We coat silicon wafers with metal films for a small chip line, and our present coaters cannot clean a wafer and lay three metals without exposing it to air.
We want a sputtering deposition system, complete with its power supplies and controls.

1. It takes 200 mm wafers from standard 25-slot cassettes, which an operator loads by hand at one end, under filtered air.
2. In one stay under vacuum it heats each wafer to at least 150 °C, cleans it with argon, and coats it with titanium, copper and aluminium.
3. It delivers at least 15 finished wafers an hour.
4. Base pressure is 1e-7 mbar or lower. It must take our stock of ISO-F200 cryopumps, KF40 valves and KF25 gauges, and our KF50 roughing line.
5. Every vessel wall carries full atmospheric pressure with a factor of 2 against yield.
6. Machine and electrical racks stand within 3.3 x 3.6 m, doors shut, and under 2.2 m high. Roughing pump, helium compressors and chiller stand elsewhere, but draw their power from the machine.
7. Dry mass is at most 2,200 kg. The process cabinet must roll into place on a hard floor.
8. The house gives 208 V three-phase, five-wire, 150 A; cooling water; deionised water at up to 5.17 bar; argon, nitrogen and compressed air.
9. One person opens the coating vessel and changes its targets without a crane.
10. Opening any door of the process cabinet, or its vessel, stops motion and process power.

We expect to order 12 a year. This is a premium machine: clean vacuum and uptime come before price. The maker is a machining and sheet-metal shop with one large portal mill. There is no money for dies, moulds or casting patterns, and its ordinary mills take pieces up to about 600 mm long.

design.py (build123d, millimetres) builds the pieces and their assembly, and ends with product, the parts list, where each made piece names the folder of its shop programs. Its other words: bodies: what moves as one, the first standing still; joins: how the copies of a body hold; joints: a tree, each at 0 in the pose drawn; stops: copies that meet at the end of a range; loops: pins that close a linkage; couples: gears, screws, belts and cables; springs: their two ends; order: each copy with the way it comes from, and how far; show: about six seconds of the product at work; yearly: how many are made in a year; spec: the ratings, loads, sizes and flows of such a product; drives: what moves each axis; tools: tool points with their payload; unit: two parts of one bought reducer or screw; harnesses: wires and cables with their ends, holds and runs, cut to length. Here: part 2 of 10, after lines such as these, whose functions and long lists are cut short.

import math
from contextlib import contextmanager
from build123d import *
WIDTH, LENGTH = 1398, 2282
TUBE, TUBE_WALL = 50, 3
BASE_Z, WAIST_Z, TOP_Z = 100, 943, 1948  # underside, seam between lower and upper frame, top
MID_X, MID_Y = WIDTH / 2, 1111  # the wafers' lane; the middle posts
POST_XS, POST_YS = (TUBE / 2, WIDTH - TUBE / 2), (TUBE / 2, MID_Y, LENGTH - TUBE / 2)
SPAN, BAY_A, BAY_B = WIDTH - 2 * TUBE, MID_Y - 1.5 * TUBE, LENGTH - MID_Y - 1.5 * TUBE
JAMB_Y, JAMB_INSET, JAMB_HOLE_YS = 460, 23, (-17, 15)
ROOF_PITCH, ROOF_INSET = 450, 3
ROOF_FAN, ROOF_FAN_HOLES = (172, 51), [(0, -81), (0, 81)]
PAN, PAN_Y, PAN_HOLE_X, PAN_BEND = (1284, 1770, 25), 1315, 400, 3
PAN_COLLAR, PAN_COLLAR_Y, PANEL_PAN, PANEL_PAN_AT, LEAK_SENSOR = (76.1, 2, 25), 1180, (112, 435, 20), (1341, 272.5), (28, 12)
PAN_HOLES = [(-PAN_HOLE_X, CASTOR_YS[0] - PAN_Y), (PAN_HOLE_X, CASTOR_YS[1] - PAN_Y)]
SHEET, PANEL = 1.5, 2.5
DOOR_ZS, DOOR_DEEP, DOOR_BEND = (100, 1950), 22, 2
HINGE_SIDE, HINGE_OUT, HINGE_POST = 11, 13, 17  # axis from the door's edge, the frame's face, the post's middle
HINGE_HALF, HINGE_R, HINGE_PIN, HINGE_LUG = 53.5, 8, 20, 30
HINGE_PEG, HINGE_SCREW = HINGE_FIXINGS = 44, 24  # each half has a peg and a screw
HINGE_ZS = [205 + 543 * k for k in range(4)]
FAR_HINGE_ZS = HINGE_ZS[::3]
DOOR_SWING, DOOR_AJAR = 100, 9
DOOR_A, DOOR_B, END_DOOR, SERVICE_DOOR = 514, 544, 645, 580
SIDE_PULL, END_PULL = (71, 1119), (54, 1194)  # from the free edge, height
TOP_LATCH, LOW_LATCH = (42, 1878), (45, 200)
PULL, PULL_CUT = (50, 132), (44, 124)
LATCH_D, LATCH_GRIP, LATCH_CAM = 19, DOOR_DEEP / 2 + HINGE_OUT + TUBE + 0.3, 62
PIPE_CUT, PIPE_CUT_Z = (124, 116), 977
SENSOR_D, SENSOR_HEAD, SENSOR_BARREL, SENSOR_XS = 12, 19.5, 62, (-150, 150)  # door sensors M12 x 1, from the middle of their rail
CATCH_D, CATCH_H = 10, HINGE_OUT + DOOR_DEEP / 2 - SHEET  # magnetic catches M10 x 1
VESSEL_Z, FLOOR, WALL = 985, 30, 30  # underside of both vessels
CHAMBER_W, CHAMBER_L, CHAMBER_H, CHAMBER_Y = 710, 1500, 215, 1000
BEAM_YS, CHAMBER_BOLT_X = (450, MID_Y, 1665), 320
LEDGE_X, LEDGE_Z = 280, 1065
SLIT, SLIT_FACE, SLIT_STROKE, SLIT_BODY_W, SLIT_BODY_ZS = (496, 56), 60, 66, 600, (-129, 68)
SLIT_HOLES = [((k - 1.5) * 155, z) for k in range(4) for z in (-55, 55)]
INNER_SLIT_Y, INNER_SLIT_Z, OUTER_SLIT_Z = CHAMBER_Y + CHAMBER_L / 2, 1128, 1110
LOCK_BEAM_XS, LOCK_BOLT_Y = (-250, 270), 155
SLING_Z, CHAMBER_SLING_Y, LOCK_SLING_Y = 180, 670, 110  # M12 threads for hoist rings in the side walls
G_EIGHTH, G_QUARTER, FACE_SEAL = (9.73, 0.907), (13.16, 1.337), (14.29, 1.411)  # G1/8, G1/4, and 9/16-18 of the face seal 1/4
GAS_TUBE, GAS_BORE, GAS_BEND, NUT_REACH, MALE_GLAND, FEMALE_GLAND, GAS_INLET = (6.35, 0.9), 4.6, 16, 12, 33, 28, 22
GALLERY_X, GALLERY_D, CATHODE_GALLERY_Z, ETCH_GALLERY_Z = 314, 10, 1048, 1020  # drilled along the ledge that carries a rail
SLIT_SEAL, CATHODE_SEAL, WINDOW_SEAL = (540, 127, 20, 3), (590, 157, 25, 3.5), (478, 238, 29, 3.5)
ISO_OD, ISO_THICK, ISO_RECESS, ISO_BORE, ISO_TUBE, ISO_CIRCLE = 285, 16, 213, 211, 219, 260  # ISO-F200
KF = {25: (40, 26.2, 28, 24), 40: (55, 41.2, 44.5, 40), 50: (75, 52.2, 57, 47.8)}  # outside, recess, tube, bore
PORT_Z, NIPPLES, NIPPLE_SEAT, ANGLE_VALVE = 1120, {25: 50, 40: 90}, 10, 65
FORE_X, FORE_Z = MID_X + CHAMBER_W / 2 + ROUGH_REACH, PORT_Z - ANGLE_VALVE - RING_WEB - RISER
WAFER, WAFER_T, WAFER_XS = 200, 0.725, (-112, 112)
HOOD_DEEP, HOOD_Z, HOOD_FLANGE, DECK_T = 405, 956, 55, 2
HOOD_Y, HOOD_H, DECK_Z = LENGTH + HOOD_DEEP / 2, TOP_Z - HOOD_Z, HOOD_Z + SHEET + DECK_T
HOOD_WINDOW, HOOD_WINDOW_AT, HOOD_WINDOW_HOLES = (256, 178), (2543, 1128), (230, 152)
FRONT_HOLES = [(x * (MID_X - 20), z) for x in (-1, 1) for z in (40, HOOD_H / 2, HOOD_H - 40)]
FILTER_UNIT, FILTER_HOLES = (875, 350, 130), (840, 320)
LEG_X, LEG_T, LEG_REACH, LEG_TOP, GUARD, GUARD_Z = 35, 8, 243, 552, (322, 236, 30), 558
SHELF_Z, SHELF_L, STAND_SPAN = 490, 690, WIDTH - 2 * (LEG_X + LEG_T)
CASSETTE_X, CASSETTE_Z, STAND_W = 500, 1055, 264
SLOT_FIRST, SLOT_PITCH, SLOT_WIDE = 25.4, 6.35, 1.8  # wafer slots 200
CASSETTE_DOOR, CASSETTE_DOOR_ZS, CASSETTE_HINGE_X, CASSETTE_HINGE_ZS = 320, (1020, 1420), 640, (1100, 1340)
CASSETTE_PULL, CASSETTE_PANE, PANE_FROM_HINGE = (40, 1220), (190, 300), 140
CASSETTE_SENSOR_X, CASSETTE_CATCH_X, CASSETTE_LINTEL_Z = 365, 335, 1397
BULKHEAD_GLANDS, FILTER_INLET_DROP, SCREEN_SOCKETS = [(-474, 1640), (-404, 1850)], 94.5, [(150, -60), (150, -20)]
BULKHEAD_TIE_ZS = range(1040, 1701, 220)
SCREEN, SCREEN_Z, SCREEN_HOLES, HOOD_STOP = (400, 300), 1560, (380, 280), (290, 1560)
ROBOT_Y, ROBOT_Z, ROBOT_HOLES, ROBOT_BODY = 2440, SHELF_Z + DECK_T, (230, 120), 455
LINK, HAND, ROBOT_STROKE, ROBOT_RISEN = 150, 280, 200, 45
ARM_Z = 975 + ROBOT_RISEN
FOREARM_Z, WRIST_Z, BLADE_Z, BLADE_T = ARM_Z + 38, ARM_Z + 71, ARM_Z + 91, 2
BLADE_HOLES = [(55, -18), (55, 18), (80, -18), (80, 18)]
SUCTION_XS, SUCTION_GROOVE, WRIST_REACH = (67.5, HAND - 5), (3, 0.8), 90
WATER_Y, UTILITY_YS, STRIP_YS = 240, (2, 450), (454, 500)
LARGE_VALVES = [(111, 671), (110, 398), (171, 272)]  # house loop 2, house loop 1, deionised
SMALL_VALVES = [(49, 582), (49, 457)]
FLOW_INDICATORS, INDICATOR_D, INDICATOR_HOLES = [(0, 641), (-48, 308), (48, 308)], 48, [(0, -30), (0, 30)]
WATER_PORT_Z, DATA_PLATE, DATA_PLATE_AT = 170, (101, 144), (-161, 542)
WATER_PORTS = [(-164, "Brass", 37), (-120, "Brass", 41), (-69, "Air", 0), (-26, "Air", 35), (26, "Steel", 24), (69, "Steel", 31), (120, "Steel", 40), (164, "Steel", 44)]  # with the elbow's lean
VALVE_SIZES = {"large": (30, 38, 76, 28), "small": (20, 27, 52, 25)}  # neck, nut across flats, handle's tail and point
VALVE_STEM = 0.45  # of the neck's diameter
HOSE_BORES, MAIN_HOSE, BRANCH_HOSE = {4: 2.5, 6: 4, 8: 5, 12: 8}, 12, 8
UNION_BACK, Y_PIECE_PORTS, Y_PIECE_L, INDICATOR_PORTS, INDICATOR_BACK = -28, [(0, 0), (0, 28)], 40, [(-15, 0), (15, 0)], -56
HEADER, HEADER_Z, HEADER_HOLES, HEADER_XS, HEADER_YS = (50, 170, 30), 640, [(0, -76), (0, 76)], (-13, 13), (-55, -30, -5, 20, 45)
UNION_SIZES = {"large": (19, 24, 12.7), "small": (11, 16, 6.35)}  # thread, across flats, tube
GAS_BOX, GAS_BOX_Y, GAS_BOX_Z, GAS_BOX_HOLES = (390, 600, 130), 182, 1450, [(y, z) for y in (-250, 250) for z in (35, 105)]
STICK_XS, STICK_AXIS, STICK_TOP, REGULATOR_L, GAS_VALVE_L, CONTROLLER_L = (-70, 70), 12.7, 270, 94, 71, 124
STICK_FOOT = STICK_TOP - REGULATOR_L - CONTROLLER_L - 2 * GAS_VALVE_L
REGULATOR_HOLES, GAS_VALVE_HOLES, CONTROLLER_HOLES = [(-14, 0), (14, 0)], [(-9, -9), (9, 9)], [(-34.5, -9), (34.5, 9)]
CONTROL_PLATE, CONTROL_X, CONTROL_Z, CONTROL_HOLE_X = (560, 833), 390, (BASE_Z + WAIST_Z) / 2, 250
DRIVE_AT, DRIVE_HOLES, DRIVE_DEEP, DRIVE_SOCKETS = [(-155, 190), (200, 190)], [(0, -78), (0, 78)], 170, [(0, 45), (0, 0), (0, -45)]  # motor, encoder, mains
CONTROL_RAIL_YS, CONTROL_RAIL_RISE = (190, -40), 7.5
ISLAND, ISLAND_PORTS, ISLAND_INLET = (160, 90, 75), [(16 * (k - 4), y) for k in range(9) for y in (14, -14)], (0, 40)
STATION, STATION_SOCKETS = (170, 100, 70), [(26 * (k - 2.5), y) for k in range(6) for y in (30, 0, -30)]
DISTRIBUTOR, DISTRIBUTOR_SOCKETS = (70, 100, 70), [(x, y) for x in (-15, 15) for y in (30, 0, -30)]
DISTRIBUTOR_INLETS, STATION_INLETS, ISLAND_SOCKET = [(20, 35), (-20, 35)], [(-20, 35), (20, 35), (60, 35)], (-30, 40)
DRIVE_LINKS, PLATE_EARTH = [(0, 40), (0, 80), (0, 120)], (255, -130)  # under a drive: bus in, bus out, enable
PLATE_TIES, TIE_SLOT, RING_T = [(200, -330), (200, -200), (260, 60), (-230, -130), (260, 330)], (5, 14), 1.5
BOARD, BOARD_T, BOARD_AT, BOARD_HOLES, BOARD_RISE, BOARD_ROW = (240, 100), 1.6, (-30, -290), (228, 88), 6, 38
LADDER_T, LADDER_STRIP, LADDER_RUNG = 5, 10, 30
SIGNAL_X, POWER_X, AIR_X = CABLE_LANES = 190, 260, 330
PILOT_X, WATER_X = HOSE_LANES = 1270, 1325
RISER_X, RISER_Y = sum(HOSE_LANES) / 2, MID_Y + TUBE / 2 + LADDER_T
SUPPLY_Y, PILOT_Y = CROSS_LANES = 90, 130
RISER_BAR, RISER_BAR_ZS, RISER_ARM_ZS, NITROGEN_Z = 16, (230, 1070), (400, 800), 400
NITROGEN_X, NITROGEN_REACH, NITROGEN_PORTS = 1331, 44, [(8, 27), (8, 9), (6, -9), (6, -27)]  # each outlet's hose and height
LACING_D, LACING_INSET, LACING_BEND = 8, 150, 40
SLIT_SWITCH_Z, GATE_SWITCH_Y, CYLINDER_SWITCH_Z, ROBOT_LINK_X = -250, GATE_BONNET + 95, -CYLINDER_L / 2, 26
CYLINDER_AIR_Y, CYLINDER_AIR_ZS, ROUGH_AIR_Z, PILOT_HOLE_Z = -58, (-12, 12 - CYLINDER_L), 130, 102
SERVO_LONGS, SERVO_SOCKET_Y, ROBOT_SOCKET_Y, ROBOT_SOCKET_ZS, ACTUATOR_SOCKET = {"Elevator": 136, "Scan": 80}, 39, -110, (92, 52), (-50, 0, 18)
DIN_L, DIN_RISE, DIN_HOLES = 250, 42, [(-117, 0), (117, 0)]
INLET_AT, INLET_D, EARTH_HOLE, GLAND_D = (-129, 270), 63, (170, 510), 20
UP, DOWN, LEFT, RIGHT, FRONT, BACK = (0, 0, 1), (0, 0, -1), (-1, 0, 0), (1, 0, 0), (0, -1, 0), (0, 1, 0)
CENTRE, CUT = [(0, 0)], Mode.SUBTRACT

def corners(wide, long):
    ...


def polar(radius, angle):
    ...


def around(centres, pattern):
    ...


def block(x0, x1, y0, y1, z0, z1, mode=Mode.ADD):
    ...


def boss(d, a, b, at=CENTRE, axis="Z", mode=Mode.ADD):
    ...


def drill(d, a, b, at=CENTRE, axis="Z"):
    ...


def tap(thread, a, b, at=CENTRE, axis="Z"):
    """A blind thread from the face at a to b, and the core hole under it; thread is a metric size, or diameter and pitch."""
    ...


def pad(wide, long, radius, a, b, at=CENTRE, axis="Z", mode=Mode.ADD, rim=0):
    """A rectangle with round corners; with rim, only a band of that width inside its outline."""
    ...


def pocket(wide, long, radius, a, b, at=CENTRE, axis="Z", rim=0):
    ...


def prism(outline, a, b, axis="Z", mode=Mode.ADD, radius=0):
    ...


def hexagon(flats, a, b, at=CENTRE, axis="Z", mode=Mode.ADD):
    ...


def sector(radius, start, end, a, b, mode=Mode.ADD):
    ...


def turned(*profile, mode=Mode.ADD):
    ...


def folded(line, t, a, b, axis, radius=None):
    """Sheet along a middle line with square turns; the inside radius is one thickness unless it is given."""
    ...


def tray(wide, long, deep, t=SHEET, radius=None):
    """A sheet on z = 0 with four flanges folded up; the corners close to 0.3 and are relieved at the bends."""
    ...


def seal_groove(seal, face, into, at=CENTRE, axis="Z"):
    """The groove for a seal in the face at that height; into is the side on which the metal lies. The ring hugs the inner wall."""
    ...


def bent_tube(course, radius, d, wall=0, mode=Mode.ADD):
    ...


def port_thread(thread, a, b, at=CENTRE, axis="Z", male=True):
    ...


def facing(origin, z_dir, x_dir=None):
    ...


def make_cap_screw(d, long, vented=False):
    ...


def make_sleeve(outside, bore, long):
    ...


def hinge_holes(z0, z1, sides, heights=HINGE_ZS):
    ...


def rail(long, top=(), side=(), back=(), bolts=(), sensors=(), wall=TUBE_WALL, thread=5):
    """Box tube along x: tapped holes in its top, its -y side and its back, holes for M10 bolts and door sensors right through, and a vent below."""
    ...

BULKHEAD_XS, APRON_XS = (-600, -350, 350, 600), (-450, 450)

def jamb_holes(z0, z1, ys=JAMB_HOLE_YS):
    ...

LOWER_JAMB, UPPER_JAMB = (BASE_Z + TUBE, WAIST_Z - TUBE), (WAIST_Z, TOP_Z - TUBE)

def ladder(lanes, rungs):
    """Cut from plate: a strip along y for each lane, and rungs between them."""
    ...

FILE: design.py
def make_cable_ladder():
    return ladder(CABLE_LANES, (POST_YS[0], *BEAM_YS, POST_YS[2]))


def make_hose_ladder():
    return ladder(HOSE_LANES, (POST_YS[0], *BEAM_YS))


def make_cross_ladder():
    end = (PILOT_X - AIR_X - LADDER_STRIP - LADDER_RUNG) / 2
    return ladder(CROSS_LANES, (-end, 0, end))


def make_riser_bar():
    """Leads the generators' cables up to the lid; its arms are welded to the far middle post. x is the cabinet's, y the height"""
    with BuildPart() as part:
        pad(RISER_BAR, RISER_BAR_ZS[1] - RISER_BAR_ZS[0], 4, 0, LADDER_T, [(RISER_X, sum(RISER_BAR_ZS) / 2)])
        pad(POST_XS[1] - RISER_X, LADDER_RUNG + 10, 4, 0, LADDER_T, [((POST_XS[1] + RISER_X) / 2, z) for z in RISER_ARM_ZS])
        drill(13.5, 0, LADDER_T, [(NITROGEN_X, NITROGEN_Z)])
    return part.part


def make_nitrogen_manifold():
    """A lock nut holds it in the riser bar; the house line comes up from the floor to its threaded inlet"""
    with BuildPart() as part:
        boss(G_QUARTER[0], -18, 0)
        hexagon(19, 0, 14)
        pad(18, 76, 4, 14, NITROGEN_REACH)
        drill(7, -18, 22)
        drill(8, -32, 32, [(0, 22)], "Y")
        for hose_d, y in NITROGEN_PORTS:
            drill(HOSE_BORES[hose_d], 22, NITROGEN_REACH, [(0, y)])
    return part.part


LACING_HALF = [(POST_XS[0], POST_YS[2] - LACING_INSET), (LACING_INSET, POST_YS[2] - LACING_INSET), (LACING_INSET, POST_YS[0])]
LACING_COURSE = LACING_HALF + [(WIDTH - x, y) for x, y in LACING_HALF[::-1]]


def make_lacing_bar():
    """Welded under the roof's rails; the door sensors' loom is tied to it"""
    with BuildPart() as part:
        bent_tube(LACING_COURSE, LACING_BEND, LACING_D)
    return part.part


def make_drip_pan():
    with BuildPart() as part:
        add(tray(*PAN, radius=PAN_BEND))
        drill(5.5, 0, SHEET, PAN_HOLES)
        drill(PAN_COLLAR[0] - 2 * PAN_COLLAR[1], 0, SHEET, [(RISER_X - MID_X, PAN_COLLAR_Y - PAN_Y)])
    return part.part


def make_pan_collar():
    """Lets the generators' conduit through the pan"""
    across, wall, high = PAN_COLLAR
    return make_sleeve(across, across - 2 * wall, high)


def make_panel_pan():
    """Hangs under the rail below the water panel and the header"""
    return tray(*PANEL_PAN, radius=PAN_BEND)


def make_leak_sensor():
    """Stands on its foot in a pan, and sees the water that runs under its rim"""
    radius, high = LEAK_SENSOR[0] / 2, LEAK_SENSOR[1]
    with BuildPart() as part:
        turned((0, 0), (8, 0), (8, 1), (radius, 1), (radius, high - 2), (radius - 2, high), (0, high))
    return part.part


ROOF_HOLES = [(x - MID_X, k * ROOF_PITCH) for x in POST_XS for k in (-1, 1)]


def roof(bay):
    """Covers its bay, the end rail at -y and half of the middle rail; slots let the warm air out"""
    with BuildPart() as part:
        block(ROOF_INSET - MID_X, MID_X - ROOF_INSET, ROOF_INSET - TUBE - bay / 2, (bay + TUBE) / 2 - 1, 0, SHEET)
        drill(5.5, 0, SHEET, ROOF_HOLES)
        pocket(8, 150, 3, 0, SHEET, [(16 * (k - 4.5), 0) for k in range(10)])
    return part.part


def make_roof_a():
    with BuildPart() as part:
        add(roof(BAY_A))
        drill(18, 0, SHEET, [(GAS_BOX_X + x - MID_X, STICK_Y - BAY_YS[0]) for x in STICK_XS])  # argon inlets
    return part.part


def make_roof_b():
    with BuildPart() as part:
        add(roof(BAY_B))
        drill(4.5, 0, SHEET, ROOF_FAN_HOLES)
    return part.part


def make_roof_fan():
    """Hangs under z = 0 and blows upward; its finger guard lies below"""
    across, deep = ROOF_FAN
    with BuildPart() as part:
        boss(across, -deep, 0)
        drill(across - 26, -deep, 0)
        boss(70, -deep, -6)
        for d in (90, 110, 130):
            turned((d / 2 - 1, -deep), (d / 2 + 1, -deep), (d / 2 + 1, 2 - deep), (d / 2 - 1, 2 - deep))
        pad(across - 10, 5, 0, -deep, 3 - deep)
        pad(5, across - 10, 0, -deep, 3 - deep)
        with Locations((0, 0, -deep / 2)), PolarLocations(48, 5):
            Box(38, 42, 1.5, rotation=(40, 0, 0))
        drill(4, -8, 0, ROOF_FAN_HOLES)
    return part.part


RAIL_ZS = (BASE_Z + TUBE / 2, WAIST_Z - TUBE / 2, TOP_Z - TUBE / 2)
BULKHEAD_HOLES, APRON_HOLES = [(x, z) for x in BULKHEAD_XS for z in RAIL_ZS[1:]], [(x, z) for x in APRON_XS for z in RAIL_ZS[:2]]


def end_sheet(rails, holes):
    """Closes the frame toward the hood, between two rails"""
    block(12 - SPAN / 2, SPAN / 2 - 12, rails[0] - 20, rails[1] + 20, 0, SHEET)
    drill(5.5, 0, SHEET, holes)


def make_bulkhead():
    with BuildPart() as part:
        end_sheet(RAIL_ZS[1:], BULKHEAD_HOLES)
        pocket(SLIT_BODY_W + 3, SLIT_BODY_ZS[1] - SLIT_BODY_ZS[0] + 17, 2, 0, SHEET, [(0, OUTER_SLIT_Z + sum(SLIT_BODY_ZS) / 2 - 7)])  # the slit valve backs into it to part its seals
        pocket(TUBE + 12, TUBE + 12, 5, 0, SHEET, [(x, RAIL_ZS[1]) for x in LOCK_BEAM_XS])
        tie_bridges(0, SHEET, [(x, z) for x, top in BULKHEAD_GLANDS for z in BULKHEAD_TIE_ZS if z < top])
        drill(GLAND_D + 0.5, 0, SHEET, BULKHEAD_GLANDS)
    return part.part


def make_apron():
    with BuildPart() as part:
        end_sheet(RAIL_ZS[:2], APRON_HOLES)
        pocket(90, 90, 15, 0, SHEET, [(0, ROBOT_Z + sum(ROBOT_SOCKET_ZS) / 2)])  # the robot's plugs pass here
    return part.part


# ================================================================ Doors
# A door's origin lies on its hinge axis at its lower edge, and it looks to -y. hand is 1 if it is hinged at the left.


def across_door(wide, hand, from_free_edge):
    return hand * (HINGE_SIDE + wide - from_free_edge)


def door(wide, hand, pull, latch=None, zs=DOOR_ZS, hinges=HINGE_ZS, opening=None):
    high, face = zs[1] - zs[0], -DOOR_DEEP / 2
    with BuildPart() as part:
        add(facing((across_door(wide, hand, wide / 2), face, high / 2), BACK) * tray(wide, high, DOOR_DEEP, radius=DOOR_BEND))
        pocket(*PULL_CUT, 2, face, 0, [(across_door(wide, hand, pull[0]), pull[1] - zs[0])], "Y")
        drill(4.2, 0, hand * (HINGE_SIDE + SHEET), [(0, z + rise - zs[0]) for z in hinges for rise in HINGE_FIXINGS], "X")
        if latch:
            drill(LATCH_D + 0.3, face, 0, [(across_door(wide, hand, latch[0]), latch[1] - zs[0])], "Y")
        if opening:
            size, from_hinge, z = opening
            pocket(*size, 10, face, 0, [(hand * from_hinge, z - zs[0])], "Y")
    return part.part


def make_side_door_a_left():
    return door(DOOR_A, 1, SIDE_PULL, TOP_LATCH)


def make_side_door_a_right():
    return door(DOOR_A, -1, SIDE_PULL, TOP_LATCH)


def make_side_door_b_left():
    return door(DOOR_B, 1, SIDE_PULL, TOP_LATCH)


def make_side_door_b_right():
    return door(DOOR_B, -1, SIDE_PULL, TOP_LATCH)


def make_far_door_left():
    return door(DOOR_B, 1, SIDE_PULL, TOP_LATCH, hinges=FAR_HINGE_ZS)


def make_far_door_right():
    return door(DOOR_B, -1, SIDE_PULL, TOP_LATCH, hinges=FAR_HINGE_ZS)


def make_end_door_left():
    return door(END_DOOR, 1, END_PULL, LOW_LATCH)


def make_end_door_right():
    return door(END_DOOR, -1, END_PULL, LOW_LATCH, opening=(PIPE_CUT, POST_XS[1] - HINGE_POST - FORE_X, PIPE_CUT_Z))


def make_service_door():
    return door(SERVICE_DOOR, -1, END_PULL, LOW_LATCH, hinges=FAR_HINGE_ZS)


def make_hinge_pin_half():
    with BuildPart() as part:
        boss(2 * HINGE_R, -HINGE_HALF, 0)
        block(-HINGE_R, HINGE_R, 0, HINGE_OUT, -HINGE_HALF, 0)
        boss(6, 0, HINGE_PIN)
        sector(6, -90 - HINGE_LUG / 2, -90 + HINGE_LUG / 2, 0, 6)  # stop lug
        boss(3.8, 0, HINGE_OUT + 2, [(0, -HINGE_PEG)], "Y")
        drill(4.5, -HINGE_R, HINGE_OUT, [(0, -HINGE_SCREW)], "Y")
        drill(7.5, -HINGE_R, HINGE_OUT - 7, [(0, -HINGE_SCREW)], "Y")
        add(facing((0, HINGE_OUT - 7, -HINGE_SCREW), FRONT) * make_cap_screw(4, 12))  # its captive screw turns in it; one piece with it
    return part.part


def make_hinge_socket(hand):
    with BuildPart() as part:
        boss(2 * HINGE_R, 0, HINGE_HALF)
        block(0, hand * HINGE_SIDE, -HINGE_R, HINGE_R, 0, HINGE_HALF)
        drill(6.1, 0, HINGE_PIN + 1)
        sector(6.2, *sorted((-90 - hand * HINGE_LUG / 2, -90 + hand * (DOOR_SWING + HINGE_LUG / 2))), 0, 6.3, CUT)
        boss(3.8, 0, hand * (HINGE_SIDE + 2), [(0, HINGE_PEG)], "X")
        drill(4, hand * 4, hand * HINGE_SIDE, [(0, HINGE_SCREW)], "X")
    return part.part


def make_door_pull():
    """Snaps into the door's skin, which lies behind y = 0."""
    wide, high = PULL_CUT[0] - 0.2, PULL_CUT[1] - 0.2
    with BuildPart() as part:
        pad(*PULL, 3, -2, 0, axis="Y")
        pad(wide, high, 2, 0, 18, axis="Y")
        pocket(wide - 5, high - 5, 2, -2, 16, axis="Y")
        for side in (-1, 1):
            prism([(side * wide / 2, SHEET), (side * (wide / 2 + 0.7), SHEET), (side * wide / 2, 8)], -25, 25)
    return part.part


def make_latch_housing():
    with BuildPart() as part:
        turned((4.05, -5), (10, -5), (12.5, -3), (12.5, 0), (LATCH_D / 2, 0), (LATCH_D / 2, 50), (4.05, 50))
    return part.part


def make_latch_cam():
    with BuildPart() as part:
        boss(8, -4.5, LATCH_GRIP)
        pad(LATCH_CAM + 9, 18, 5, LATCH_GRIP, LATCH_GRIP + 4, [((LATCH_CAM - 9) / 2, 0)])
        block(-4, 4, -0.8, 0.8, -4.5, -2, CUT)  # driver slot
    return part.part


def make_door_sensor():
    """Screws in from outside, and senses the skin of the shut door; its plug goes onto the barrel's end"""
    with BuildPart() as part:
        boss(SENSOR_D, -SENSOR_BARREL, 0)
        hexagon(19, 0, 6)
        boss(18, 6, SENSOR_HEAD)
        drill(8.5, -SENSOR_BARREL, 9 - SENSOR_BARREL)
    return part.part


def make_door_catch():
    with BuildPart() as part:
        boss(CATCH_D, -6, 0)
        hexagon(17, 0, 5)
        boss(16, 5, CATCH_H)
    return part.part


# ================================================================ Loading hood


def hood_side(side):
    """Looks to -x (side -1) or +x; its origin lies in the middle of its outer face's lower edge."""
    inward = -side
    with BuildPart() as part:
        add(facing((0, 0, HOOD_H / 2), (inward, 0, 0)) * tray(HOOD_DEEP, HOOD_H, HOOD_FLANGE))
        drill(4.5, -HOOD_DEEP / 2, 0, [(inward * (TUBE / 2 + x), z) for x, z in hinge_holes(HOOD_Z, TOP_Z, (1,))], "Y")
        drill(5.4, 0, HOOD_DEEP / 2, [(inward * (MID_X - x), z) for x, z in FRONT_HOLES if x > 0], "Y")
        centre = [(HOOD_WINDOW_AT[0] - HOOD_Y, HOOD_WINDOW_AT[1] - HOOD_Z)]
        if side < 0:
            pocket(HOOD_WINDOW[0] - 50, HOOD_WINDOW[1] - 50, 10, 0, SHEET, centre, "X")
            drill(3, 0, SHEET, around(centre, corners(*HOOD_WINDOW_HOLES)), "X")
    return part.part


def make_hood_side_left():
    return hood_side(-1)


def make_hood_side_right():
    return hood_side(1)


def make_hood_window():
    with BuildPart() as part:
        pad(*HOOD_WINDOW, 4, 0, 3)
        drill(4, 0, 3, corners(*HOOD_WINDOW_HOLES))
    return part.part


def hood_channel():
    side = (HOOD_DEEP - DECK_T) / 2 - SHEET - 0.5
    folded([(-side, 25), (-side, DECK_T / 2), (side, DECK_T / 2), (side, 25)], DECK_T, 4 - MID_X, MID_X - 4, "X")


CASSETTES_AT = [(side * CASSETTE_X, ROBOT_Y - HOOD_Y) for side in (-1, 1)]


def make_hood_deck():
    with BuildPart() as part:
        hood_channel()
        drill(130, 0, DECK_T, [(0, ROBOT_Y - HOOD_Y)])
        pocket(8, 280, 3, 0, DECK_T, [(side * (140 + 24 * k), 0) for side in (-1, 1) for k in range(7)])  # the clean air leaves here
    return part.part


def make_hood_roof():
    with BuildPart() as part:
        hood_channel()
        pocket(FILTER_UNIT[0] - 80, FILTER_UNIT[1] - 70, 10, 0, DECK_T)
        drill(7, 0, DECK_T, corners(*FILTER_HOLES))
    return part.part


def make_fan_filter_unit():
    wide, deep, high = FILTER_UNIT
    with BuildPart() as part:
        pad(wide, deep, 3, -high, 0)
        pocket(wide - 40, deep - 40, 3, -high, 4 - high)
        drill(220, -30, 0, [(-200, 0), (200, 0)])
        boss(90, -30, -4, [(-200, 0), (200, 0)])
        drill(5, -12, 0, corners(*FILTER_HOLES))
        round_socket(-deep / 2, 9 - deep / 2, [(BULKHEAD_GLANDS[1][0], -FILTER_INLET_DROP)], "Y")
    return part.part


def make_hood_front():
    """Its origin lies in the middle of its lower edge; y is up, and z points to the operator"""
    middle, sill, lintel = CASSETTE_HINGE_X - HINGE_SIDE - CASSETTE_DOOR / 2, CASSETTE_DOOR_ZS[0] + 15, CASSETTE_LINTEL_Z - 22
    with BuildPart() as part:
        block(-MID_X + 3, MID_X - 3, 0, HOOD_H, 0, PANEL)
        drill(4.5, 0, PANEL, FRONT_HOLES)
        pocket(CASSETTE_DOOR - 30, lintel - sill, 10, 0, PANEL, [(x, (sill + lintel) / 2 - HOOD_Z) for x in (-middle, middle)])
        for d, x in ((SENSOR_D, CASSETTE_SENSOR_X), (CATCH_D, CASSETTE_CATCH_X)):
            drill(d, 0, PANEL, both_sides([(x, CASSETTE_LINTEL_Z - HOOD_Z)]))
        drill(4, 0, PANEL, [(side * CASSETTE_HINGE_X, z - drop - HOOD_Z) for side in (-1, 1) for z in CASSETTE_HINGE_ZS for drop in HINGE_FIXINGS])
        pocket(SCREEN[0] - 38, SCREEN[1] - 38, 3, 0, PANEL, [(0, SCREEN_Z - HOOD_Z)])
        drill(4.5, 0, PANEL, around([(0, SCREEN_Z - HOOD_Z)], corners(*SCREEN_HOLES)))
        drill(22.3, 0, PANEL, [(HOOD_STOP[0], HOOD_STOP[1] - HOOD_Z)])
    return part.part


def cassette_door(hand):
    return door(CASSETTE_DOOR, hand, CASSETTE_PULL, None, CASSETTE_DOOR_ZS, CASSETTE_HINGE_ZS, (CASSETTE_PANE, PANE_FROM_HINGE, CASSETTE_PULL[1]))


def make_cassette_door_left():
    return cassette_door(1)


def make_cassette_door_right():
    return cassette_door(-1)


def make_cassette_door_pane():
    with BuildPart() as part:
        pad(CASSETTE_PANE[0] + 30, CASSETTE_PANE[1] + 30, 10, 0, 4)
    return part.part


def make_touch_screen():
    with BuildPart() as part:
        pad(*SCREEN, 8, 0, 12)
        pad(SCREEN[0] - 40, SCREEN[1] - 40, 3, -45, 0)
        pocket(SCREEN[0] - 60, SCREEN[1] - 60, 2, 11, 12)
        drill(4, 0, 9, corners(*SCREEN_HOLES))
        round_socket(-45, -36, SCREEN_SOCKETS)
    return part.part


def make_cassette_stand():
    high, foot = CASSETTE_Z - DECK_Z, STAND_W / 2
    line = [(-foot - 10, DECK_T / 2), (15 - foot, DECK_T / 2), (15 - foot, high - DECK_T / 2)]
    with BuildPart() as part:
        folded(line + [(-x, z) for x, z in line[::-1]], DECK_T, -120, 120, "Y")
        pocket(8.4, 150.4, 1, high - DECK_T, high)  # takes the cassette's H-bar
    return part.part


def make_cassette():
    """Wafer slots 200; it stands on its H-bar end and opens toward +x."""
    with BuildPart() as part:
        for side in (-1, 1):
            prism([(95, side * 92), (95, side * 116), (-40, side * 116), (-105, side * 62), (-105, side * 50), (-77, side * 50), (-30, side * 92)], 0, 203)
        block(-105, 60, -100, 100, 0, 8)
        block(-105, 60, -100, 100, 197, 203)
        pad(8, 150, 1, -4, 0)
        with BuildSketch(*[Plane.XY.offset(SLOT_FIRST + SLOT_PITCH * k) for k in range(25)]):
            with Locations((60, 0)):
                SlotCenterToCenter(120, WAFER + 2)
        extrude(amount=SLOT_WIDE / 2, both=True, mode=CUT)
    return part.part


def make_wafer():
    with BuildPart() as part:
        boss(WAFER, 0, WAFER_T)
        prism([(WAFER / 2 - 1, 0), (WAFER / 2 + 1, -2), (WAFER / 2 + 1, 2)], 0, WAFER_T, mode=CUT)
    return part.part


ROLLER_AT = (315, 12)  # the stand's roller, from the leg's lower corner


def make_stand_leg():
    """x runs out from the post, y up."""
    high = LEG_TOP - BASE_Z
    with BuildPart() as part:
        prism([(0, 0), (270, 0), (290, -10), (335, -10), (335, 190), (LEG_REACH, 272), (LEG_REACH, high), (0, high)], 0, LEG_T)
        pocket(90, 30, 5, 0, LEG_T, [(170, 185)])
        drill(10, 0, LEG_T, [ROLLER_AT])
    return part.part


def make_stand_roller():
    with BuildPart() as part:
        boss(90, 0, 24.5)
        fillet(part.edges().filter_by(GeomType.CIRCLE), 4)
        drill(12.1, 0, 24.5)
    return part.part


def make_shoulder_screw():
    with BuildPart() as part:
        turned((0, -16), (5, -16), (5, 0), (6, 0), (6, 25), (9, 25), (9, 34), (0, 34))
        hexagon(6, 29, 34, mode=CUT)
    return part.part


def make_stand_beam():
    return rail(STAND_SPAN, top=(-ROBOT_HOLES[0] / 2, ROBOT_HOLES[0] / 2), thread=6)


def make_stand_shelf():
    with BuildPart() as part:
        add(Pos(0, SHELF_L / 2) * tray(STAND_SPAN - 2, SHELF_L, 20, DECK_T))
        drill(6.6, 0, DECK_T, around([(0, ROBOT_Y - LENGTH - 2)], corners(*ROBOT_HOLES)))
    return part.part


GUARD_X = TUBE / 2 + HINGE_POST + 8 - GUARD[2]


def stand_guard(side):
    with BuildPart() as part:
        add(facing((0, GUARD[0] / 2, GUARD[1] / 2), (-side, 0, 0)) * tray(*GUARD))
        drill(4.5, 0, SHEET, [(-side * (TUBE / 2 + x - GUARD_X), z) for x, z in hinge_holes(GUARD_Z, WAIST_Z, (1,))], "Y")
    return part.part


def make_stand_guard_left():
    return stand_guard(-1)


def make_stand_guard_right():
    return stand_guard(1)


# ================================================================ Wafer robot


def make_robot_base():
    with BuildPart() as part:
        pad(260, 200, 15, 0, 12)
        boss(190, 12, ROBOT_BODY)
        drill(110.2, 120, ROBOT_BODY)
        drill(6.6, 0, 12, corners(*ROBOT_HOLES))
        block(-40, 40, ROBOT_SOCKET_Y, -80, 30, 110)  # connector box
        for feature, d in ((drill, 12), (boss, 8)):
            feature(d, ROBOT_SOCKET_Y, ROBOT_SOCKET_Y + 9, [(0, z) for z in ROBOT_SOCKET_ZS], "Y")
        for d, x in ((8, -ROBOT_LINK_X), (6, ROBOT_LINK_X)):  # enable socket, vacuum port
            drill(d, ROBOT_SOCKET_Y, ROBOT_SOCKET_Y + 9, [(x, sum(ROBOT_SOCKET_ZS) / 2)], "Y")
    return part.part


def make_robot_column():
    with BuildPart() as part:
        boss(110, ROBOT_Z + 120 + ROBOT_RISEN - ARM_Z, 0)
        drill(50.1, -25, 0)
    return part.part


def robot_link(root, tip, high, journal, seat):
    with BuildPart() as part:
        boss(root, 0, high)
        boss(tip, 0, high, [(LINK, 0)])
        turn = 90 - math.degrees(math.asin((root - tip) / 2 / LINK))
        (x0, y0), (x1, y1) = polar(root / 2, turn), polar(tip / 2, turn)
        prism([(x0, -y0), (LINK + x1, -y1), (LINK + x1, y1), (x0, y0)], 0, high)
        boss(journal, -15, 0)
        boss(tip - 12, high, high + 3, [(LINK, 0)])
        drill(seat + 0.1, high - 13, high + 3, [(LINK, 0)])
    return part.part


def make_robot_upper_arm():
    return robot_link(108, 76, FOREARM_Z - ARM_Z - 3, 50, 36)


def make_robot_forearm():
    return robot_link(76, 60, WRIST_Z - FOREARM_Z - 3, 36, 26)


def make_robot_wrist():
    high = BLADE_Z - WRIST_Z
    with BuildPart() as part:
        boss(60, 0, high)
        block(0, WRIST_REACH, -28, 28, high - 8, high)
        boss(26, -15, 0)
        drill(3, high - 8, high, BLADE_HOLES)
        drill(2.5, high - 5, high, [(SUCTION_XS[0], 0)])  # the vacuum line comes up inside the arm
    return part.part


def make_robot_blade():
    with BuildPart() as part:
        prism([(45, -28), (HAND + 70, -28), (HAND + 70, -14), (HAND + 10, -10), (HAND + 10, 10), (HAND + 70, 14), (HAND + 70, 28), (45, 28)], 0, BLADE_T, radius=4)
        drill(3.4, 0, BLADE_T, BLADE_HOLES)
        with BuildSketch():
            with Locations((sum(SUCTION_XS) / 2, 0)):
                SlotCenterToCenter(SUCTION_XS[1] - SUCTION_XS[0], SUCTION_GROOVE[0])
        extrude(amount=SUCTION_GROOVE[1], mode=CUT)
        drill(10, 0, BLADE_T, [(SUCTION_XS[1], 0)])  # suction port
    return part.part


def make_blade_foil():
    """Closes the suction groove and port under the blade."""
    with BuildPart() as part:
        block(WRIST_REACH, SUCTION_XS[1] + 10, -9.5, 9.5, -0.1, 0)
    return part.part


# ================================================================ Water panel and gas box
# The panels' x runs along the cabinet from the water panel's middle, y is the height, and z points outward.


def both_sides(places):
    return [(side * x, z) for x, z in places for side in (-1, 1)]


def tie_bridges(a, b, at, axis="Z"):
    """A pair of slots at each place, for a tie round a bundle that runs along them"""
    pocket(*TIE_SLOT, 2, a, b, around(at, both_sides([((LADDER_STRIP + TIE_SLOT[0]) / 2, 0)])), axis)


def round_socket(a, b, at, axis="Z"):
    """An M12 socket, sunk into a housing"""
    drill(12, a, b, at, axis)
    boss(8, a, b, at, axis)


def utility_holes(z0, z1, jamb_ends):
    on_post = [(TUBE / 2 + y - WATER_Y, z + z0) for y, z in hinge_holes(z0, z1, (1,))[::2]]
    return on_post + [(JAMB_Y + y - WATER_Y, z) for y, z in jamb_holes(*jamb_ends, JAMB_HOLE_YS[:1]) if z > 2 * WATER_PORT_Z]


WATER_PANEL_HOLES, GAS_PANEL_HOLES = utility_holes(BASE_Z, WAIST_Z, LOWER_JAMB), utility_holes(WAIST_Z, TOP_Z, UPPER_JAMB)
STRIP_HOLES = [(JAMB_Y + y - WATER_Y, z) for ends in (LOWER_JAMB, UPPER_JAMB) for y, z in jamb_holes(*ends, JAMB_HOLE_YS[1:])]
GAS_BOX_SCREWS = [(GAS_BOX_Y - z - WATER_Y, GAS_BOX_Z + y) for y, z in GAS_BOX_HOLES]


def utility_sheet(ys, z0, z1, holes):
    pad(ys[1] - ys[0], z1 - z0, 3, -PANEL, 0, [(sum(ys) / 2 - WATER_Y, (z0 + z1) / 2)])
    drill(4.5, -PANEL, 0, holes)


def make_water_panel():
    with BuildPart() as part:
        utility_sheet(UTILITY_YS, BASE_Z, WAIST_Z - 1, WATER_PANEL_HOLES)
        drill(VALVE_SIZES["large"][0] + 0.5, -PANEL, 0, both_sides(LARGE_VALVES))
        drill(VALVE_SIZES["small"][0] + 0.5, -PANEL, 0, both_sides(SMALL_VALVES))
        drill(INDICATOR_D + 0.5, -PANEL, 0, FLOW_INDICATORS)
        drill(4.5, -PANEL, 0, around(FLOW_INDICATORS, INDICATOR_HOLES))
        for x, kind, _ in WATER_PORTS:
            drill(UNION_SIZES["small" if kind == "Air" else "large"][0] + 0.5, -PANEL, 0, [(x, WATER_PORT_Z)])
    return part.part


def make_data_plate():
    with BuildPart() as part:
        pad(*DATA_PLATE, 1, 0, 0.5)
    return part.part


def make_gas_panel():
    with BuildPart() as part:
        utility_sheet(UTILITY_YS, WAIST_Z + 1, TOP_Z, GAS_PANEL_HOLES)
        drill(4, -PANEL, 0, GAS_BOX_SCREWS)
    return part.part


def make_jamb_strip():
    with BuildPart() as part:
        utility_sheet(STRIP_YS, BASE_Z, TOP_Z, STRIP_HOLES)
    return part.part


def valve_ports(size):
    """The lower, the upper and the middle hose fitting, and how far behind the panel their mouths lie."""
    neck = VALVE_SIZES[size][0]
    return [(0, -1.1 * neck), (0, 1.1 * neck), (0, 0)], -PANEL - 1.8 * neck


def valve_way(size):
    """How far behind the panel the ball lies, and the bore of the hoses."""
    return -PANEL - 0.8 * VALVE_SIZES[size][0], HOSE_BORES[MAIN_HOSE if size == "large" else BRANCH_HOSE]


def make_water_valve(size, ways=2):
    """Panel-mounted ball valve: its neck passes the panel, and an elbow at each end looks into the cabinet; a third way leaves behind the ball."""
    neck, (ports, mouth) = VALVE_SIZES[size][0], valve_ports(size)
    axis, bore = valve_way(size)
    with BuildPart() as part:
        pad(neck + 6, 1.5 * neck, 2, -PANEL - 1.4 * neck, -PANEL)
        pad(0.7 * neck, 2.9 * neck, 2, axis - 0.4 * neck, axis + 0.4 * neck)
        boss(0.6 * neck, mouth, axis, ports[:ways])
        drill(bore - 0.5, ports[0][1], ports[1][1], [(0, axis)], "Y")
        drill(bore, mouth, axis + bore / 2, ports[:ways])
        boss(neck, -PANEL, 11)
        boss(0.7 * neck, 11, 16)
        drill(VALVE_STEM * neck + 0.1, axis - 0.25 * neck - 0.05, 16)
    return part.part

def make_valve_handle(size, ways=2):
    """Points along +x, as the bore through its ball does; in a three-way valve the bore turns from -x to the back."""
    neck, _, tail, point = VALVE_SIZES[size]
    half, top, (axis, bore) = neck / 2 + 1, 16 + 0.85 * neck, valve_way(size)
    with BuildPart() as part:
        prism([(-tail, -0.55 * half), (0, -half), (0.6 * point, -0.7 * half), (point + 1, 0), (0.6 * point, 0.7 * half), (0, half), (-tail, 0.55 * half)], 20, top, radius=2)
        chamfer(part.edges().group_by(Axis.Z)[-1], 1.2)
        prism([(-tail - 1, 19), (-half, 19), (-tail - 1, top - 8)], -half, half, "Y", CUT)
        boss(0.85 * neck, 16, 21)
        hexagon(2.5, -half, -0.3 * neck, [(0, 18)], "Y", CUT)  # socket of the set screw
        boss(VALVE_STEM * neck, axis - 0.25 * neck, 16)  # stem and ball as one plug
        drill(bore - 0.5, -neck, neck if ways == 2 else 0, [(0, axis)], "X")
        if ways == 3:
            drill(bore, axis - neck, axis + bore / 2)
    return part.part


def make_flow_indicator():
    with BuildPart() as part:
        pad(56, 76, 4, -40, -PANEL)
        turned((0, -PANEL), (INDICATOR_D / 2, -PANEL), (INDICATOR_D / 2, 2), (22, 3), (20, 3), (19, 1), (7, 1), (6, 3), (0, 3))
        drill(4, -12, -PANEL, INDICATOR_HOLES)
        boss(18, INDICATOR_BACK, -40, INDICATOR_PORTS)
        drill(40, -30, -14)  # the wheel's room
        drill(HOSE_BORES[MAIN_HOSE], INDICATOR_BACK, -30, INDICATOR_PORTS)
        boss(12, -52, -40, [(0, -28)])  # M12 socket
    return part.part


def make_y_piece():
    """Screws onto the back of a union, and shares the house water between both loops"""
    thread, flats, _ = UNION_SIZES["large"]
    rise = Y_PIECE_PORTS[1][1]
    with BuildPart() as part:
        hexagon(flats, -12, 8)
        pad(20, rise + 20, 4, 8, 26, [(0, rise / 2)])
        boss(18, 26, Y_PIECE_L, Y_PIECE_PORTS)
        drill(thread, -12, 0)
        drill(10, 0, 22)
        drill(9, 0, rise + 5, [(0, 17)], "Y")
        drill(HOSE_BORES[MAIN_HOSE], 17, Y_PIECE_L, Y_PIECE_PORTS)
    return part.part


def make_water_header():
    """A supply and a return gallery, each with a push-in port for the loop and four for its branches"""
    with BuildPart() as part:
        pad(*HEADER[:2], 3, 0, HEADER[2])
        drill(12, HEADER_YS[0] - 6, HEADER_YS[-1] + 6, [(x, 10) for x in HEADER_XS], "Y")
        for k, y in enumerate(HEADER_YS):
            drill(HOSE_BORES[BRANCH_HOSE if k else MAIN_HOSE], 10, HEADER[2], [(x, y) for x in HEADER_XS])
        drill(4.5, 0, HEADER[2], HEADER_HOLES)
    return part.part


def make_bulkhead_union(size):
    thread, flats, tube = UNION_SIZES[size]
    with BuildPart() as part:
        boss(thread, UNION_BACK, 10)
        hexagon(flats, 0, 6)
        hexagon(flats - 2, 10, 10 + 0.7 * flats)  # tube nut
        drill(0.62 * tube, UNION_BACK, 40)
        drill(tube, 8, 40)
    return part.part


ELBOW_Z, SHUT_OFF_Y = 66, -78  # the elbow's corner from the panel; the shut-off valve below it


def make_port_elbow(size, valve=True):
    """An elbow whose stub is swaged in the union; its leg points to -y, and carries a ball valve or ends in a tube nut."""
    _, flats, tube = UNION_SIZES[size]
    leg = [(0, ELBOW_Z)]
    with BuildPart() as part:
        boss(tube, 8, 40)
        hexagon(flats - 2, 32, 32 + 0.7 * flats)
        pad(0.8 * flats, 0.8 * flats, 0.25 * flats, 40, ELBOW_Z + 0.4 * flats)
        fillet(part.edges().group_by(Axis.Z)[-1], 0.2 * flats)
        boss(0.7 * flats, SHUT_OFF_Y - 30 if valve else -32, 0, leg, "Y")
        for y in (-20, -44, SHUT_OFF_Y - 16) if valve else (-18,):
            hexagon(flats - 2, y - 0.65 * flats, y, leg, "Y")
        if valve:
            pad(flats, 28, 3, ELBOW_Z - flats / 2, ELBOW_Z + flats / 2, [(0, SHUT_OFF_Y)])
            boss(9, ELBOW_Z, ELBOW_Z + 20, [(0, SHUT_OFF_Y)])
        drill(0.75 * tube, 8, ELBOW_Z)
        drill(0.8 * tube, SHUT_OFF_Y - 40, 0.4 * tube, leg, "Y")
    return part.part


def make_shut_off_handle():
    with BuildPart() as part:
        with BuildSketch(Plane.XY.offset(ELBOW_Z + 14)):
            with Locations((0, SHUT_OFF_Y)):
                Ellipse(11, 26)
        extrude(amount=10)
        drill(8.96, ELBOW_Z, ELBOW_Z + 20, [(0, SHUT_OFF_Y)])
    return part.part


STICK_PARTS = [  # from the outlet up; the upper valve hangs in its two nuts
    ("Gas valve", STICK_FOOT + GAS_VALVE_L / 2, GAS_VALVE_HOLES),
    ("Mass flow controller", STICK_FOOT + GAS_VALVE_L + CONTROLLER_L / 2, CONTROLLER_HOLES),
    ("Gas valve", STICK_TOP - REGULATOR_L - GAS_VALVE_L / 2, []),
    ("Gas regulator", STICK_TOP - REGULATOR_L / 2, REGULATOR_HOLES),
]
STICK_HOLES = [(x + v, y - u) for x in STICK_XS for _, y, holes in STICK_PARTS for u, v in holes]


def make_gas_box():
    """Opens toward the end door; gas runs down the sticks"""
    with BuildPart() as part:
        add(tray(*GAS_BOX))
        drill(4.5, 0, GAS_BOX[0] / 2, GAS_BOX_HOLES, "X")
        drill(4.5, 0, SHEET, STICK_HOLES)
        pocket(26, 40, 4, STICK_TOP, GAS_BOX[1] / 2, [(x, 10) for x in STICK_XS], "Y")  # the house lines' nuts pass here
        pocket(10, 2 * (GAS_BOX[2] - 9), 4, -GAS_BOX[1] / 2, 0, [(x, GAS_BOX[2]) for x in STICK_XS], "Y")
        drill(30, -GAS_BOX[1] / 2, 0, [(0, PILOT_HOLE_Z)], "Y")
    return part.part


STICK_BORE = [(0, STICK_AXIS)]


def gas_part(long, body, holes, ends=FACE_SEAL[0]):
    """A steel block with face seal 1/4 ends along x."""
    pad(*body, 1, 0, 26)
    boss(ends, -long / 2, long / 2, STICK_BORE, "X")
    drill(GAS_BORE, -long / 2, long / 2, STICK_BORE, "X")
    drill(4, 0, 7, holes)


def stick_threads(long, male=True):
    reach = -NUT_REACH - 2 if male else NUT_REACH
    return [port_thread(FACE_SEAL, end * long / 2, end * (long / 2 + reach), STICK_BORE, "X", male)[0] for end in (-1, 1)]


def make_gas_regulator():
    with BuildPart() as part:
        gas_part(REGULATOR_L, (44, 44), REGULATOR_HOLES)
        turned((0, 26), (21, 26), (21, 80), (10, 90), (25, 95), (25, 125), (0, 125))
    return part.part


def make_gas_valve():
    """Its female nuts hold the nickel gaskets, and draw onto the male ends of its neighbours."""
    with BuildPart() as part:
        for end in (-1, 1):
            bead = end * GAS_VALVE_L / 2
            hexagon(19.05, bead - end * 8.6, bead + end * NUT_REACH, STICK_BORE, "X")
            drill(FACE_SEAL[0], bead, bead + end * NUT_REACH, STICK_BORE, "X")
        gas_part(GAS_VALVE_L, (28.5, 28.5), GAS_VALVE_HOLES, 8.9)
        turned((0, 26), (11, 26), (11, 36), (17, 36), (17, 72), (5, 72), (5, 84), (2, 84), (2, 72), (0, 72))  # air head with its push-in port
    return part.part


def make_mass_flow_controller():
    with BuildPart() as part:
        gas_part(CONTROLLER_L, (80, 28.5), CONTROLLER_HOLES)
        pad(78, 28, 2, 26, 128)
        pocket(9, 18, 2, 122, 128)  # D-sub socket
    return part.part


def make_male_gland():
    """Face seal 1/4; its bead lies on z = 0 and its weld end above."""
    with BuildPart() as part:
        boss(FACE_SEAL[0], 0, 15.7)
        hexagon(15.9, 15.7, 22)
        boss(GAS_TUBE[0], 22, MALE_GLAND)
        drill(GAS_BORE, 0, MALE_GLAND)
    return part.part


def make_female_gland():
    with BuildPart() as part:
        hexagon(19.05, -NUT_REACH, 8.6)
        drill(FACE_SEAL[0], -NUT_REACH, 0)
        boss(GAS_TUBE[0], 8.6, FEMALE_GLAND)
        drill(GAS_BORE, 0, FEMALE_GLAND)
    return part.part


def make_gas_inlet():
    with BuildPart() as part:
        boss(G_QUARTER[0], -9, 0)
        hexagon(19.05, 0, 6.3)
        boss(FACE_SEAL[0], 6.3, GAS_INLET)
        drill(GAS_BORE, -9, GAS_INLET)
    return part.part


ARGON_RISER = TOP_Z + 14 - GAS_BOX_Z - STICK_TOP


def make_argon_riser():
    """From a regulator up through the roof, where the house line takes its face seal 1/4 male end"""
    with BuildPart() as part:
        add(make_female_gland())
        add(Pos(0, 0, ARGON_RISER) * Rot(180, 0, 0) * make_male_gland())
        boss(GAS_TUBE[0], FEMALE_GLAND, ARGON_RISER - MALE_GLAND)
        drill(GAS_BORE, 0, ARGON_RISER)
    return part.part


GAS_BOX_X, STICK_Y, INLET_Y = WIDTH - GAS_BOX[0] / 2, GAS_BOX_Y - SHEET - STICK_AXIS, CHAMBER_Y - CHAMBER_L / 2
LINE_TOP = GAS_BOX_Z + STICK_FOOT - MALE_GLAND


def gas_course(stick_x, gallery_z):
    """From the gland under a stick down, across, and on to the gland at the chamber's inlet."""
    across, drop = MID_X + GALLERY_X - GAS_BOX_X - stick_x, gallery_z - LINE_TOP
    return [(0, 0, 0), (0, 0, drop), (across, 0, drop), (across, INLET_Y - GAS_INLET - FEMALE_GLAND - STICK_Y, drop)]


CATHODE_GAS_COURSE, ETCH_GAS_COURSE = gas_course(STICK_XS[0], CATHODE_GALLERY_Z), gas_course(STICK_XS[1], ETCH_GALLERY_Z)


def make_cathode_gas_line():
    with BuildPart() as part:
        bent_tube(CATHODE_GAS_COURSE, GAS_BEND, *GAS_TUBE)
    return part.part


def make_etch_gas_line():
    with BuildPart() as part:
        bent_tube(ETCH_GAS_COURSE, GAS_BEND, *GAS_TUBE)
    return part.part


def make_vent_valve():
    """Screws into the lock's wall; nitrogen enters at -y, pilot air on top."""
    with BuildPart() as part:
        boss(G_QUARTER[0], -9, 0)
        hexagon(27, 0, 26)
        turned((0, 26), (11, 26), (11, 32), (17, 32), (17, 64), (5, 64), (5, 76), (2, 76), (2, 64), (0, 64))
        boss(14, -34, 0, [(0, 14)], "Y")
        drill(6, -9, 17)
        drill(5.8, -34, 0, [(0, 14)], "Y")
        drill(8, -34, -18, [(0, 14)], "Y")
    return part.part


def make_vent_diffuser():
    """A porous sleeve lets the nitrogen in without a jet; its pores are drawn as four holes"""
    with BuildPart() as part:
        boss(G_QUARTER[0], -9, 0)
        hexagon(19.05, 0, 6)
        boss(18, 6, 60)
        drill(8, -9, 57)
        drill(3, -9, 9, [(0, 25), (0, 45)], "X")
    return part.part


CONTROL_HOLES = corners(2 * CONTROL_HOLE_X, WAIST_Z - BASE_Z - TUBE)


def make_control_plate():
    with BuildPart() as part:
        pad(*CONTROL_PLATE, 3, 0, PANEL)
        drill(5.5, 0, PANEL, CONTROL_HOLES)
        pocket(AIR_X - SIGNAL_X + 50, 200, 10, 0, PANEL, [(POWER_X - CONTROL_X, CONTROL_PLATE[1] / 2)])  # the ladder passes here
        drill(4, 0, PANEL, around(DRIVE_AT, DRIVE_HOLES) + around([(0, y) for y in CONTROL_RAIL_YS], DIN_HOLES))
        drill(4, 0, PANEL, around([BOARD_AT], corners(*BOARD_HOLES)))
        drill(6, 0, PANEL, [PLATE_EARTH])
        tie_bridges(0, PANEL, PLATE_TIES)
    return part.part


def make_interlock_board():
    with BuildPart() as part:
        pad(*BOARD, 0, 0, BOARD_T)
        drill(4.3, 0, BOARD_T, corners(*BOARD_HOLES))
    return part.part


def make_board_frame():
    """Carries the board along all four edges."""
    with BuildPart() as part:
        with BuildSketch():
            RectangleRounded(BOARD[0] + 12, BOARD[1] + 12, 4)
            RectangleRounded(BOARD[0] - 8, BOARD[1] - 28, 3, mode=CUT)
            RectangleRounded(BOARD[0] - 28, BOARD[1] - 8, 3, mode=CUT)
        extrude(amount=BOARD_RISE)
        drill(5, 0, BOARD_RISE, corners(*BOARD_HOLES))
    return part.part


def make_servo_drive():
    with BuildPart() as part:
        pad(40, 168, 1, 0, 4)
        pad(40, 144, 1, 4, DRIVE_DEEP)
        pocket(16, 32, 4, DRIVE_DEEP - 8, DRIVE_DEEP, DRIVE_SOCKETS, rim=3)
        pocket(12, 14, 3, -72, -62, DRIVE_LINKS, "Y", rim=2)
        drill(5, 0, 4, DRIVE_HOLES)
    return part.part


def rail_device(size, sockets, d, deep):
    """A housing for the top-hat rail, with its sockets or ports in front."""
    pad(*size[:2], 1, 0, size[2])
    din_foot(size[0])
    drill(d, size[2] - deep, size[2], sockets)


def make_remote_io_station():
    with BuildPart() as part:
        rail_device(STATION, STATION_SOCKETS, 12, 9)
        boss(8, 0, STATION[2], STATION_SOCKETS)
        round_socket(-STATION[1] / 2, 9 - STATION[1] / 2, STATION_INLETS, "Y")
    return part.part


def make_mains_distributor():
    with BuildPart() as part:
        rail_device(DISTRIBUTOR, around(DISTRIBUTOR_SOCKETS, [(5.08 * k, 0) for k in (-1, 0, 1)]), 4, 8)
        drill(4, DISTRIBUTOR[0] / 2 - 9, DISTRIBUTOR[0] / 2, around(DISTRIBUTOR_INLETS, [(0, 6 * k) for k in (-1, 0, 1)]), "X")
    return part.part


def make_valve_island():
    """The first ten ports serve the cylinders, the others the valves that a spring shuts."""
    with BuildPart() as part:
        rail_device(ISLAND, ISLAND_PORTS[:10], 6, 16)
        drill(4, ISLAND[2] - 14, ISLAND[2], ISLAND_PORTS[10:-1])
        drill(6, ISLAND[0] / 2 - 16, ISLAND[0] / 2, [ISLAND_INLET], "X")
        round_socket(-ISLAND[1] / 2, 9 - ISLAND[1] / 2, [ISLAND_SOCKET], "Y")
    return part.part


# ================================================================ Vessels
# A vessel's origin lies on its underside, on the wafers' lane.


def pump_port(at):
    drill(ISO_BORE, 0, FLOOR, at)
    drill(ISO_TUBE, 0, NIPPLE_SEAT, at)


def slit_port(face, z):
    """The slit in the wall at y = face; the valve is screwed on from inside, within the seal."""
    into, at = -math.copysign(1, face), [(0, z - VESSEL_Z)]
    pocket(*SLIT, 8, face, face + into * WALL, at, "Y")
    drill(9, face, face + into * WALL, around(at, SLIT_HOLES), "Y")
    seal_groove(SLIT_SEAL, face, into, at, "Y")


def side_port(size, face, along, axis):
    into, at = -math.copysign(1, face), [(u, PORT_Z - VESSEL_Z) for u in along]
    drill(KF[size][3], face, face + into * WALL, at, axis)
    drill(KF[size][2], face, face + into * NIPPLE_SEAT, at, axis)


def gas_gallery(z, ys):
    """Leads argon from the inlet in the chamber's end along the ledge, and up behind the rail."""
    at, end = [(GALLERY_X, z - VESSEL_Z)], -CHAMBER_L / 2
    tap(G_QUARTER, end, end + 12, at, "Y")
    drill(GALLERY_D, end, max(ys) - CHAMBER_Y + 10, at, "Y")
    drill(4, z - VESSEL_Z, LEDGE_Z - VESSEL_Z, [(GALLERY_X, y - CHAMBER_Y) for y in ys])


def sling_threads(faces, y):
    for face, into in zip(faces, (1, -1)):
        tap(12, face, face + 20 * into, [(-y, SLING_Z), (y, SLING_Z)], "X")
